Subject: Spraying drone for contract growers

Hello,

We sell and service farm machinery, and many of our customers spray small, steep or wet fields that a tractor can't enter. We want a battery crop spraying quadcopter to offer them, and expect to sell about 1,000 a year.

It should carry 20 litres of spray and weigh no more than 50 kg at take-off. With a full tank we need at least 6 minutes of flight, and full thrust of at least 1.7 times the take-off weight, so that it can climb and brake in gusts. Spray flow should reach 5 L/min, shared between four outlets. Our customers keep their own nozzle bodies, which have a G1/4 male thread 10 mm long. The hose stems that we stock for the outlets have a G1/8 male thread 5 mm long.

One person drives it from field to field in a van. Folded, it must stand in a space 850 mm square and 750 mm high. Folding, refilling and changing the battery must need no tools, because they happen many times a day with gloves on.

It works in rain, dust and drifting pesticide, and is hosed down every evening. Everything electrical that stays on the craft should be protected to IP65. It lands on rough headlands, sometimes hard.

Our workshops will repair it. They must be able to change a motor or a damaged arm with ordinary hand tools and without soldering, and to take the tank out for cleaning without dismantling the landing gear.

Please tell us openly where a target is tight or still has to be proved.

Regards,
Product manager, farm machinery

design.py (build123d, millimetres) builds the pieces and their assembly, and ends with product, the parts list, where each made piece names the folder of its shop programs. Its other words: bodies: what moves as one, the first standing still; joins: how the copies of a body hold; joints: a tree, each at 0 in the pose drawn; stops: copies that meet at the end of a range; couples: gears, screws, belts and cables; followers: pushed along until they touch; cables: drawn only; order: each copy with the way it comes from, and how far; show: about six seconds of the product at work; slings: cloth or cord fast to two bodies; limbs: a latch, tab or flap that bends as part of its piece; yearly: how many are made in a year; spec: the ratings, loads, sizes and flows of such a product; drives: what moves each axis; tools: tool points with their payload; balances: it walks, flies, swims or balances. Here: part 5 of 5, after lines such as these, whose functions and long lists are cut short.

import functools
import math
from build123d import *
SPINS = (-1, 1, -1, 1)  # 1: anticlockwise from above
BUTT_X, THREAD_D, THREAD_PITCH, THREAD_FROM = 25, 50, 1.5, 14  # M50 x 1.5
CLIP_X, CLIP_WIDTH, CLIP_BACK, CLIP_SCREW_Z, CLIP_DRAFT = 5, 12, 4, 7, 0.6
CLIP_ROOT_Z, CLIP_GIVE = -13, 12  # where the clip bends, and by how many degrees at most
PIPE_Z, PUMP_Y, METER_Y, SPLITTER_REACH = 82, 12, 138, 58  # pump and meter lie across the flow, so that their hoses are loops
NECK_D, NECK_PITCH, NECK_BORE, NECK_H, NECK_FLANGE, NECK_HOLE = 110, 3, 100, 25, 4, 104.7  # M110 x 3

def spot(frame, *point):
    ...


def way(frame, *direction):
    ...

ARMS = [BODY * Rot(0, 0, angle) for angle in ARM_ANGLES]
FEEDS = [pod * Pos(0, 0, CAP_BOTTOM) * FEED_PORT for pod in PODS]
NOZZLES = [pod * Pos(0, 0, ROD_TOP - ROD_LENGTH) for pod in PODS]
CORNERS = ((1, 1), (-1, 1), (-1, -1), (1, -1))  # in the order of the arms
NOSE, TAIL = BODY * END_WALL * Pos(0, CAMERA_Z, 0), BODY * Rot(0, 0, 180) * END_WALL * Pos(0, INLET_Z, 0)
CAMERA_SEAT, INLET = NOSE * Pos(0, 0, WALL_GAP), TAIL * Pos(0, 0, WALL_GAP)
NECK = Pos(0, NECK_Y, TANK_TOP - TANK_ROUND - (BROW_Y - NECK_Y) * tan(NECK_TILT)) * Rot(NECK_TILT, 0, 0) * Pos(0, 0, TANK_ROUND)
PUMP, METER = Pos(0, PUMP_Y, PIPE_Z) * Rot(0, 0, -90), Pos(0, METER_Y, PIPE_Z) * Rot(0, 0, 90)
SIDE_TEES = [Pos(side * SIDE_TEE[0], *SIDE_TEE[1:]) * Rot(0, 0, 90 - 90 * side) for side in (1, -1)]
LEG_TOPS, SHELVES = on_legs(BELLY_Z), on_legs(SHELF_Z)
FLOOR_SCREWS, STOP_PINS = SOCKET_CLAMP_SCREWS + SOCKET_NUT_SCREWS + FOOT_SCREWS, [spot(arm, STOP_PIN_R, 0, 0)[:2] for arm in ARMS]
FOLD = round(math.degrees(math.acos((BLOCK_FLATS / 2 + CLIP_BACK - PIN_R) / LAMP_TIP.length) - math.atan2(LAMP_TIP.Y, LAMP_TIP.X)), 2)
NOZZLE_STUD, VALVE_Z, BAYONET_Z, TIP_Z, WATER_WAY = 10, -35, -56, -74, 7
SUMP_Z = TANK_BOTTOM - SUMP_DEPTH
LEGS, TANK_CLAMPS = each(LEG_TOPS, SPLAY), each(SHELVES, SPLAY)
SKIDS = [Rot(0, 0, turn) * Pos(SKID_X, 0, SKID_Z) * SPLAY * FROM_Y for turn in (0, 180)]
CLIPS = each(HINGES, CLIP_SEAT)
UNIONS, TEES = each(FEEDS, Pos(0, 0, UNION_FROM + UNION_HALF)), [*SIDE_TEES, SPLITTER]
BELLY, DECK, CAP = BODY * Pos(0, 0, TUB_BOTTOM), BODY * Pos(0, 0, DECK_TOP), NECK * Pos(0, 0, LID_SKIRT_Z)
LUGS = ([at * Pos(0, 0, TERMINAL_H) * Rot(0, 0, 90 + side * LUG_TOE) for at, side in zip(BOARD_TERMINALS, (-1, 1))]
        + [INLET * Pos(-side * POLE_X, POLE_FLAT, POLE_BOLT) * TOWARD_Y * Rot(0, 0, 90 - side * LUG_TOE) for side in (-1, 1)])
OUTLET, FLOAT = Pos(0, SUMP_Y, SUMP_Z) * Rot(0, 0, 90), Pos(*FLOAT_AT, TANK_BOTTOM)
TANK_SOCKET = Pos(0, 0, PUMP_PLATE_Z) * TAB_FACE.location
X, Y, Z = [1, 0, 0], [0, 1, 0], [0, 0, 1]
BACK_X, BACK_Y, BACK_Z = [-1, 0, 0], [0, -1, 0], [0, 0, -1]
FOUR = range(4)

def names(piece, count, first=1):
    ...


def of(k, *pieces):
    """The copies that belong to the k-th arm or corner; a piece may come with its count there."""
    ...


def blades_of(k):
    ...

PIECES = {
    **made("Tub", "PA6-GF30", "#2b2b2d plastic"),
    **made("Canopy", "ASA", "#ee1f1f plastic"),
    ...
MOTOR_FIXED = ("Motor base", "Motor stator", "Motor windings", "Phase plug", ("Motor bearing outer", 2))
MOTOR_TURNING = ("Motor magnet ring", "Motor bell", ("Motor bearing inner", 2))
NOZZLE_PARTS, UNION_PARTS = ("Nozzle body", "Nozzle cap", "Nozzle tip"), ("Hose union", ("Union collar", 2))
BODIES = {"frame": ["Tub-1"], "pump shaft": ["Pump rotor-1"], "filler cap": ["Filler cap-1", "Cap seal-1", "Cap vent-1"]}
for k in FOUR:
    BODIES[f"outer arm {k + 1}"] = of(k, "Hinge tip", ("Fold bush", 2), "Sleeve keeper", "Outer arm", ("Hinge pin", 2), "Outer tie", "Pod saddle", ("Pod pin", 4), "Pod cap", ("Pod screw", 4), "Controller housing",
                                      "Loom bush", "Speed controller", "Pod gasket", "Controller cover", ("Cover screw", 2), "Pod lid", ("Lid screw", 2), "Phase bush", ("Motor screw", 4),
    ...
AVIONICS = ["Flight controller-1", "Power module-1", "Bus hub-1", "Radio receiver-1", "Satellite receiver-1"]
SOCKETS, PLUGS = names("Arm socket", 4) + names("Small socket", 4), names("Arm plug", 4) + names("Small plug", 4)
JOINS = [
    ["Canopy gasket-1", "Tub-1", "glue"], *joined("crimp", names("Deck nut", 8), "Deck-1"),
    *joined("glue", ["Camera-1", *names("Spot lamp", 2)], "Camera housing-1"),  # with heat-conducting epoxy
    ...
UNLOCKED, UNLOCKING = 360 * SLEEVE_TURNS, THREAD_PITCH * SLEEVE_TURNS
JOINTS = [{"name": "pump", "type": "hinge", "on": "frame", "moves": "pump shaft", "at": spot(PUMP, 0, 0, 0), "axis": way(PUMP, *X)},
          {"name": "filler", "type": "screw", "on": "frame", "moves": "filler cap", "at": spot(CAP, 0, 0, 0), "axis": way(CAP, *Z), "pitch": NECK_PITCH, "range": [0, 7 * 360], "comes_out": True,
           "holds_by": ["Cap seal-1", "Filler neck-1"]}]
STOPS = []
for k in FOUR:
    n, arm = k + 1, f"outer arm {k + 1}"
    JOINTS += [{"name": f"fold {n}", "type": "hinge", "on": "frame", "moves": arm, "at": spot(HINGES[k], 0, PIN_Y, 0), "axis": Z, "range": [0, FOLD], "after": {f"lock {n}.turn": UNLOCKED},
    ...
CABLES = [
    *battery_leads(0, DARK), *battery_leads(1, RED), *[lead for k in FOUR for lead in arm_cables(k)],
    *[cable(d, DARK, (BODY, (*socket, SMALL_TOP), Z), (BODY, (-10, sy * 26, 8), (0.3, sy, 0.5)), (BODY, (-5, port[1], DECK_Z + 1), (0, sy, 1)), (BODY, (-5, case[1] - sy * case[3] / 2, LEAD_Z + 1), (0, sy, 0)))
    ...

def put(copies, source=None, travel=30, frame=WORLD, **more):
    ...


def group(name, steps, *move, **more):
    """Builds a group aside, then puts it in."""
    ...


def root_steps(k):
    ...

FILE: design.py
def outer_steps(k):
    n, arm, bushes, hinge_pins, pod_pins = k + 1, ARMS[k], of(k, ("Fold bush", 2)), of(k, ("Hinge pin", 2)), of(k, ("Pod pin", 4))
    pod = [put(of(k, "Controller housing")), put(of(k, "Loom bush"), BACK_Z, 10), put(of(k, "Speed controller"), Z), put(of(k, "Pod gasket"), Z),
           *group(f"cover {n}", [put(of(k, "Controller cover")), put(of(k, "Phase bush"), BACK_Z, 15)], Z), put(of(k, ("Cover screw", 2)), Z), put(of(k, "Pod lid"), Z), put(of(k, ("Lid screw", 2)), Z),
           put(of(k, *MOTOR_FIXED, *MOTOR_TURNING), Z), put(of(k, "Pod saddle"), BACK_Z), put(of(k, ("Motor screw", 4)), BACK_Z, 65)]
    rod = [put(of(k, "Rod head")), put(of(k, "Drop rod"), BACK_Z), put(of(k, *NOZZLE_PARTS), BACK_Z), put(of(k, "Feed nipple"), Z, 20, FEEDS[k]), put(of(k, *UNION_PARTS), Z, 20, FEEDS[k]),
           put(of(k, "Pod cap"), Z), put(of(k, "Rod screw"), Z)]
    return group(f"outer arm {n}", [
        put(of(k, "Hinge tip")), put(bushes[0], Z, 10), put(bushes[1], BACK_Z, 10), put(of(k, "Outer arm"), X, 45, arm), put(hinge_pins[0], Y, 12, arm), put(hinge_pins[1], BACK_Y, 12, arm),
        *group(f"sleeve {n}", [put(of(k, "Lock sleeve")), put(of(k, "Sleeve ring"), BACK_X, 30, arm)], X, 410, arm), put(of(k, "Sleeve keeper"), X, 350, arm),
        *group(f"pod {n}", pod, Z, 35), put(pod_pins[:2], Y, 12, arm), put(pod_pins[2:], BACK_Y, 12, arm), *group(f"rod {n}", rod, BACK_Z, 15), put(of(k, ("Pod screw", 4)), BACK_Z),
        *group(f"lamp {n}", [put(of(k, "Lamp lens")), put(of(k, "Arm lamp"), BACK_X, 30, arm)], X, 15, arm), put(of(k, "Outer tie"), in_place="tied"),
    ], X, 45, arm) + [put(of(k, "Fold pin"), Z, 65), put(of(k, "Fold washer"), BACK_Z, 12), put(of(k, "Fold nut"), BACK_Z, 12), put(of(k, "Arm bung"), BACK_X, 20, arm)]


def propeller_steps(k):
    """Each blade is moulded round its core. A propeller is built and balanced on the bench, and goes on its motor by four screws."""
    blades = [step for j, blade in enumerate(blades_of(k), 2 * k + 1) for step in group(f"blade {j}", [put(f"Blade core-{j}"), put(blade, Z), put(f"Blade bush-{j}", Z, 15)], Z)]
    return group(f"propeller {k + 1}", [
        put(of(k, "Hub")), put(of(k, ("Lower washer", 2)), Z), *blades, put(of(k, ("Upper washer", 2)), Z, 10), put(of(k, ("Spring washer", 2)), Z, 10), put(of(k, "Hub bar"), Z, 10),
        put(of(k, ("Blade screw", 2)), Z)], Z, 10) + [put(of(k, ("Hub screw", 4)), Z, 45)]


def leg_pin(k, first):
    return put(f"Leg pin-{first + k}", (0, CORNERS[k][1], 0), 30)


def side_steps(side):
    """The tank clamps and the skid of the right (0) or left (1) pair of legs."""
    front, rear = (3, 0) if side == 0 else (2, 1)
    leg, skid = LEGS[rear], SKIDS[side]
    sleeves, tees = of(side, ("Skid sleeve", 2)), (rear, front) if side == 0 else (front, rear)
    runner = [put(f"Skid-{side + 1}"), *[put(of(k, "Skid tee"), BACK_Y, 370, leg) for k in tees], put([f"Tee bolt-{k + 1}" for k in tees], X, 40, leg),
              put([f"Tee nut-{k + 1}" for k in tees], BACK_X, 12, leg), put(sleeves[0], Z, 200, skid), put(sleeves[1], BACK_Z, 200, skid)]
    return [put(of(front, "Tank clamp") + of(rear, "Tank clamp"), BACK_Z, 290, leg), leg_pin(front, 5), leg_pin(rear, 5),
            put(of(front, ("Clamp pinch screw", 2)) + of(rear, ("Clamp pinch screw", 2)), Y, 16, leg),
            *group(f"skid {side + 1}", runner, BACK_Z, 35, leg), put([f"Tee bolt-{k + 5}" for k in tees], X, 40, leg), put([f"Tee nut-{k + 5}" for k in tees], BACK_X, 12, leg)]


def shelf_steps(side):
    """The two shelves of the right (0) or left (1) side, bonded to their brace."""
    front, rear = (3, 0) if side == 0 else (2, 1)
    return group(f"shelves {side + 1}", [put(f"Brace-{side + 1}"), put(of(front, "Tank shelf"), BACK_Y), put(of(rear, "Tank shelf"), Y)], X, 45, SHELVES[rear])


BOARD_STEPS = [put("Distribution board-1"), put(SOCKETS + names("Board terminal", 2), Z, 10)]
BELLY_STEPS = [put("Belly cover-1"), *group("board", BOARD_STEPS, Z, 10), put(names("Board screw", 4), Z, 15), put("Hatch ring-1", Z)]
LINK_STEPS = [step for k, lug in enumerate(LUGS) for step in (put(of(k, "Link lug"), Z, 10, lug), put(of(k, "Lug washer"), Z, 10, lug), put(of(k, "Lug screw"), Z, 15, lug))]
PUMP_STEPS = [put("Pump plate-1"), put("Tank socket-1", Z, 20, TANK_SOCKET), put("Tank socket nut-1", BACK_Z, 15, TANK_SOCKET), put(["Pump-1", "Pump rotor-1"], BACK_Z), put("Flow meter-1", BACK_Z),
              put(names("Pump screw", 6), Z, 12), put(of(2, "Hose tee", ("Tee collar", 3)), Y, 20, METER)]
CAP_STEPS = [put("Filler cap-1"), put("Cap seal-1", BACK_Z, 25, CAP)]
TANK_STEPS = [
    put("Tank-1"), put(names("Tank insert", 4), Z, 15), put(names("Tank insert", 4, 5), BACK_Z, 15), put(names("Tank insert", 4, 9), BACK_Z, 15), put("Filler neck-1", Z, 10, NECK),
    put(names("Tank bung", 2), BACK_Z, 12), put("Outlet filter-1", BACK_Z, 15), put("Float switch-1", BACK_Z, 45), *group("pump", PUMP_STEPS, BACK_Z, 10), put(names("Plate screw", 4, 5), BACK_Z, 15),
    put("Battery plate-1", Z, 35), put(names("Plate screw", 4), Z, 15), put(names("Grip strip", 2), Z), put("Filler strainer-1", Z, 65, NECK), *group("cap", CAP_STEPS, Z, 25, CAP),
    put("Cap strap-1", BACK_Y, 100, NECK), put(names("Strap screw", 2), Z, 10, NECK), put("Cap vent-1", Z, 15, CAP),
    *shelf_steps(0), *shelf_steps(1), put(names("Tank washer", 4), BACK_Z, 10), put(names("Tank screw", 4), BACK_Z, 35)]
CAMERA_STEPS = [put("Camera housing-1"), put(["Camera-1", *names("Spot lamp", 2)], BACK_Z, 45, NOSE)]
# Each pod is wired and tested on the bench. Its leads and their plugs go down the tube as it is set on, then through the hinge into the tub, where the bung closes round them.
# The tank goes in whole after the landing gear, and comes out by its plug, two push-in hoses and eight screws: down 45 mm, then forward.
# The hoses are pushed in last. Cables have no step of their own
ORDER = [
    put("Tub-1"), put("Loom grommet-1", BACK_Z, 10), put(names("Floor limiter", len(FLOOR_SCREWS)), BACK_Z, 10), put("Floor plate-1", Z, 80),
    put("Camera grommet-1", Z, 10, NOSE), put("Camera gasket-1", Z, 10, NOSE), *group("camera", CAMERA_STEPS, Z, 10, NOSE), put(names("Camera screw", 2), Z, 45, NOSE),
    put(names("Camera washer", 2), BACK_Z, 10, NOSE), put(names("Camera nut", 2), BACK_Z, 10, NOSE), put("Vent nut-1", Z, 15), put("Hull vent-1", BACK_Z, 15),
    put("Socket gasket-1", Z, 10, TAIL), put("Battery socket-1", Z, 30, TAIL), put(names("Plug washer", 2), BACK_Z, 10, TAIL), put(names("Plug screw", 2), BACK_Z, 15, TAIL),
    *[put(of(k, "Arm seal"), X, 12, ARMS[k]) for k in FOUR],
    *[step for k in FOUR for step in group(f"root clamp {k + 1}", [put(of(k, "Root clamp")), put(of(k, "Stop pin"), BACK_Z)], Z, 75)], put(names("Foot screw", 8), BACK_Z, 15),
    put(names("Leg socket", 4), BACK_Z), put(names("Socket screw", 8), BACK_Z, 20), put(names("Tee bracket", 2), BACK_Z, 10), put(names("Socket bolt", 4), BACK_Z, 25), put(names("Socket nut", 4), Z, 15),
    *[put(of(k, "Hose tee", ("Tee collar", 3)), X, 30, SIDE_TEES[k]) for k in (0, 1)], put(names("Bracket screw", 2), BACK_Z, 15),
    *[step for k in FOUR for step in root_steps(k)], *[step for k in FOUR for step in outer_steps(k)],
    *group("belly", BELLY_STEPS, BACK_Z, 25), put(names("Hatch screw", 8), BACK_Z, 15), *LINK_STEPS, put(PLUGS, Z, 15),
    *[step for k in FOUR for step in (put(of(k, "Leg"), BACK_Z, 45, LEGS[k]), leg_pin(k, 1), put(of(k, ("Socket pinch screw", 2)), Y, 18, LEGS[k]))],
    *side_steps(0), *side_steps(1), *group("tank", TANK_STEPS, path=[[0, 0, -45], [0, -600, 0]]), *[put(of(k, ("Shelf screw", 2)), X, 15, TANK_CLAMPS[k]) for k in FOUR],
    put("Tank plug-1", Z, 15, TANK_SOCKET), put(names("Leg tie", 3), in_place="tied"),
    *group("deck", [put("Deck-1"), put(names("Deck nut", 8), Z, 12), put(AVIONICS, Z)], Z), put(names("Deck screw", 16), Z, 40),
    put("Canopy gasket-1", Z), put("Canopy-1", Z), put(names("Canopy washer", 8), Z, 45), put(names("Canopy screw", 8), Z, 45),
    *[step for k in FOUR for step in propeller_steps(k)],
    put("Battery-1", path=[[0, 0, 6.5], [0, 400, 0]]), put(names("Battery strap", 2), in_place="tied"), put("Battery plug-1", Z, 30, INLET),  # the straps are looped on, not knotted
]


def all_four(joint, value):
    return {joint.format(k + 1): value for k in FOUR}


def blades_at(angle):
    """Both blades of each propeller swung toward the arm's hinge."""
    return {f"swing {j + 1}": angle if j % 2 == 0 else -angle for j in range(8)}


product = {
    "name": "Crop spraying quadcopter, 20 litres",
    "yearly": 1000,
    "pieces": PIECES,
    "bodies": BODIES,
    "joins": JOINS,
    "joints": JOINTS,
    "stops": STOPS,
    "couples": [{"follows": f"lock {k + 1}.slide", "drive": f"lock {k + 1}.turn", "ratio": THREAD_PITCH / 360, "between": of(k, "Lock sleeve", "Hinge root")} for k in FOUR],
    "limbs": [{"name": f"catch {k + 1}", "of": f"Arm clip-{k + 1}", "box": [[-CLIP_WIDTH, -50, -40], [40, 1, CLIP_ROOT_Z]],
               "at": spot(CLIPS[k], 0, -CLIP_BACK / 2, CLIP_ROOT_Z), "axis": way(CLIPS[k], *X), "range": [0, CLIP_GIVE]} for k in FOUR],
    "followers": [{"joint": f"catch {k + 1}", "between": [f"Arm clip-{k + 1}", f"Lamp lens-{(k - 1) % 4 + 1}"], "toward": -1} for k in FOUR],
    "slings": [["Cap strap-1", "frame", "filler cap"]],
    "drives": [*[{"joint": f"rotor {k + 1}", "by": of(k, "Motor stator", "Motor magnet ring"), "rated": 5.3, "peak": 9, "speed": 28200, "brake": False} for k in FOUR],
               {"joint": "pump", "by": ["Pump-1", "Pump rotor-1"], "rated": 0.19, "peak": 0.3, "speed": 18000, "brake": False}],
    "tools": [{"on": "Tank-1", "at": [0, 0, 230], "payload_kg": 20}],
    "balances": True,
    # Supply: one 14S pack, 51.8 V, 150 A in hover and 340 A at the motors' peak, through its own two 4 AWG leads to the keyed 350 A anti-spark plug on the tub's rear wall.
    #   Inside, two 25 mm2 silicone links with crimped lugs are bolted (M8, 9 N m) to the socket's posts and to press-fit terminals on the distribution board, which is laid
    #   out for the peak. Plus and minus run side by side all the way, behind the board and away from the compass. Pulling the plug cuts every drive; in flight the pilot
    #   disarms by radio. There are no brakes, encoders or fans.
    # 51.8 V, 4 x 37 A (84 A peak): XT90 sockets, two 10 AWG leads in each arm, 80 A speed controller, three 5 mm bullet contacts to the motor.
    #   The motor rails have no fuse, which would drop the craft: the pack's protection board and the speed controllers limit their current.
    # The four fuses are ceramic, 6.3 x 32, in clips, and break 10 kA at 125 V DC; a short at an outlet draws 1.7 kA.
    # 51.8 V, 1.2 A: 5 A fuse, XT30 socket, lead down the rear left leg and through the tank's plug to the pump's own controller.
    # 51.8 V, 0.6 A: 5 A fuse, XT30 socket, power module, which gives 5 V 4 A and 12 V 3 A to the flight controller.
    # 51.8 V, 0.1 A and 0.2 A: a 5 A fuse and an XT30 socket each for the bus hub and for the camera with its spot lamps; its video goes to the radio,
    #   and the lamps are lit only when the craft is armed.
    # 5 V: flight controller; satellite receiver (from the hub); flow meter and float switch (inputs of the flight controller, by the 3 mm lead down the leg and the tank's plug).
    # 12 V: radio receiver (from the flight controller); arm lamps (from each speed controller).
    # Throttle pulses: one 3 mm lead from the flight controller through each arm, and one core of the loom to the pump.
    # Liquid: sump, filter, 12 mm hose, pump, flow meter, three tees, 8 mm hoses, drop rods, nozzles.
    "cables": CABLES,
    "order": ORDER,
    "show": [{"move": {**{f"rotor {k + 1}": 1440 * SPINS[k] for k in FOUR}, "pump": 1440}, "seconds": 3, "steady": True},
             {"move": {**blades_at(90), **all_four("lock {}.turn", UNLOCKED)}, "seconds": 1.2},
             {"move": all_four("fold {}", FOLD), "seconds": 1.8}],
    "spec": {"grams": 24200, "volts": 51.8, "watts": 7700, "run_hours": 0.12, "ip": 65, "mates": [["Drop rod-1", "G1/4"], ["Rod head-1", "G1/8"]],
             "flows": [{"of": "water", "bar": 0, "in": spot(NECK, 0, 0, NECK_H - 4), "out": spot(OUTLET, 0, 12, PIPE_Z - SUMP_Z), "bore": 2},
                       {"of": "water", "bar": 3.5, "in": spot(PUMP, 0, 20, 0), "out": spot(NOZZLES[0], 0, 0, TIP_Z - 5), "bore": 1.5},
                       {"of": "water", "bar": 3.5, "in": spot(UNIONS[1], 0, 0, 2), "out": spot(NOZZLES[1], 0, 0, TIP_Z - 5), "bore": 1.5}],
             "loads": [{"on": "Hub-1", "newtons": 216, "way": Z}]},
}
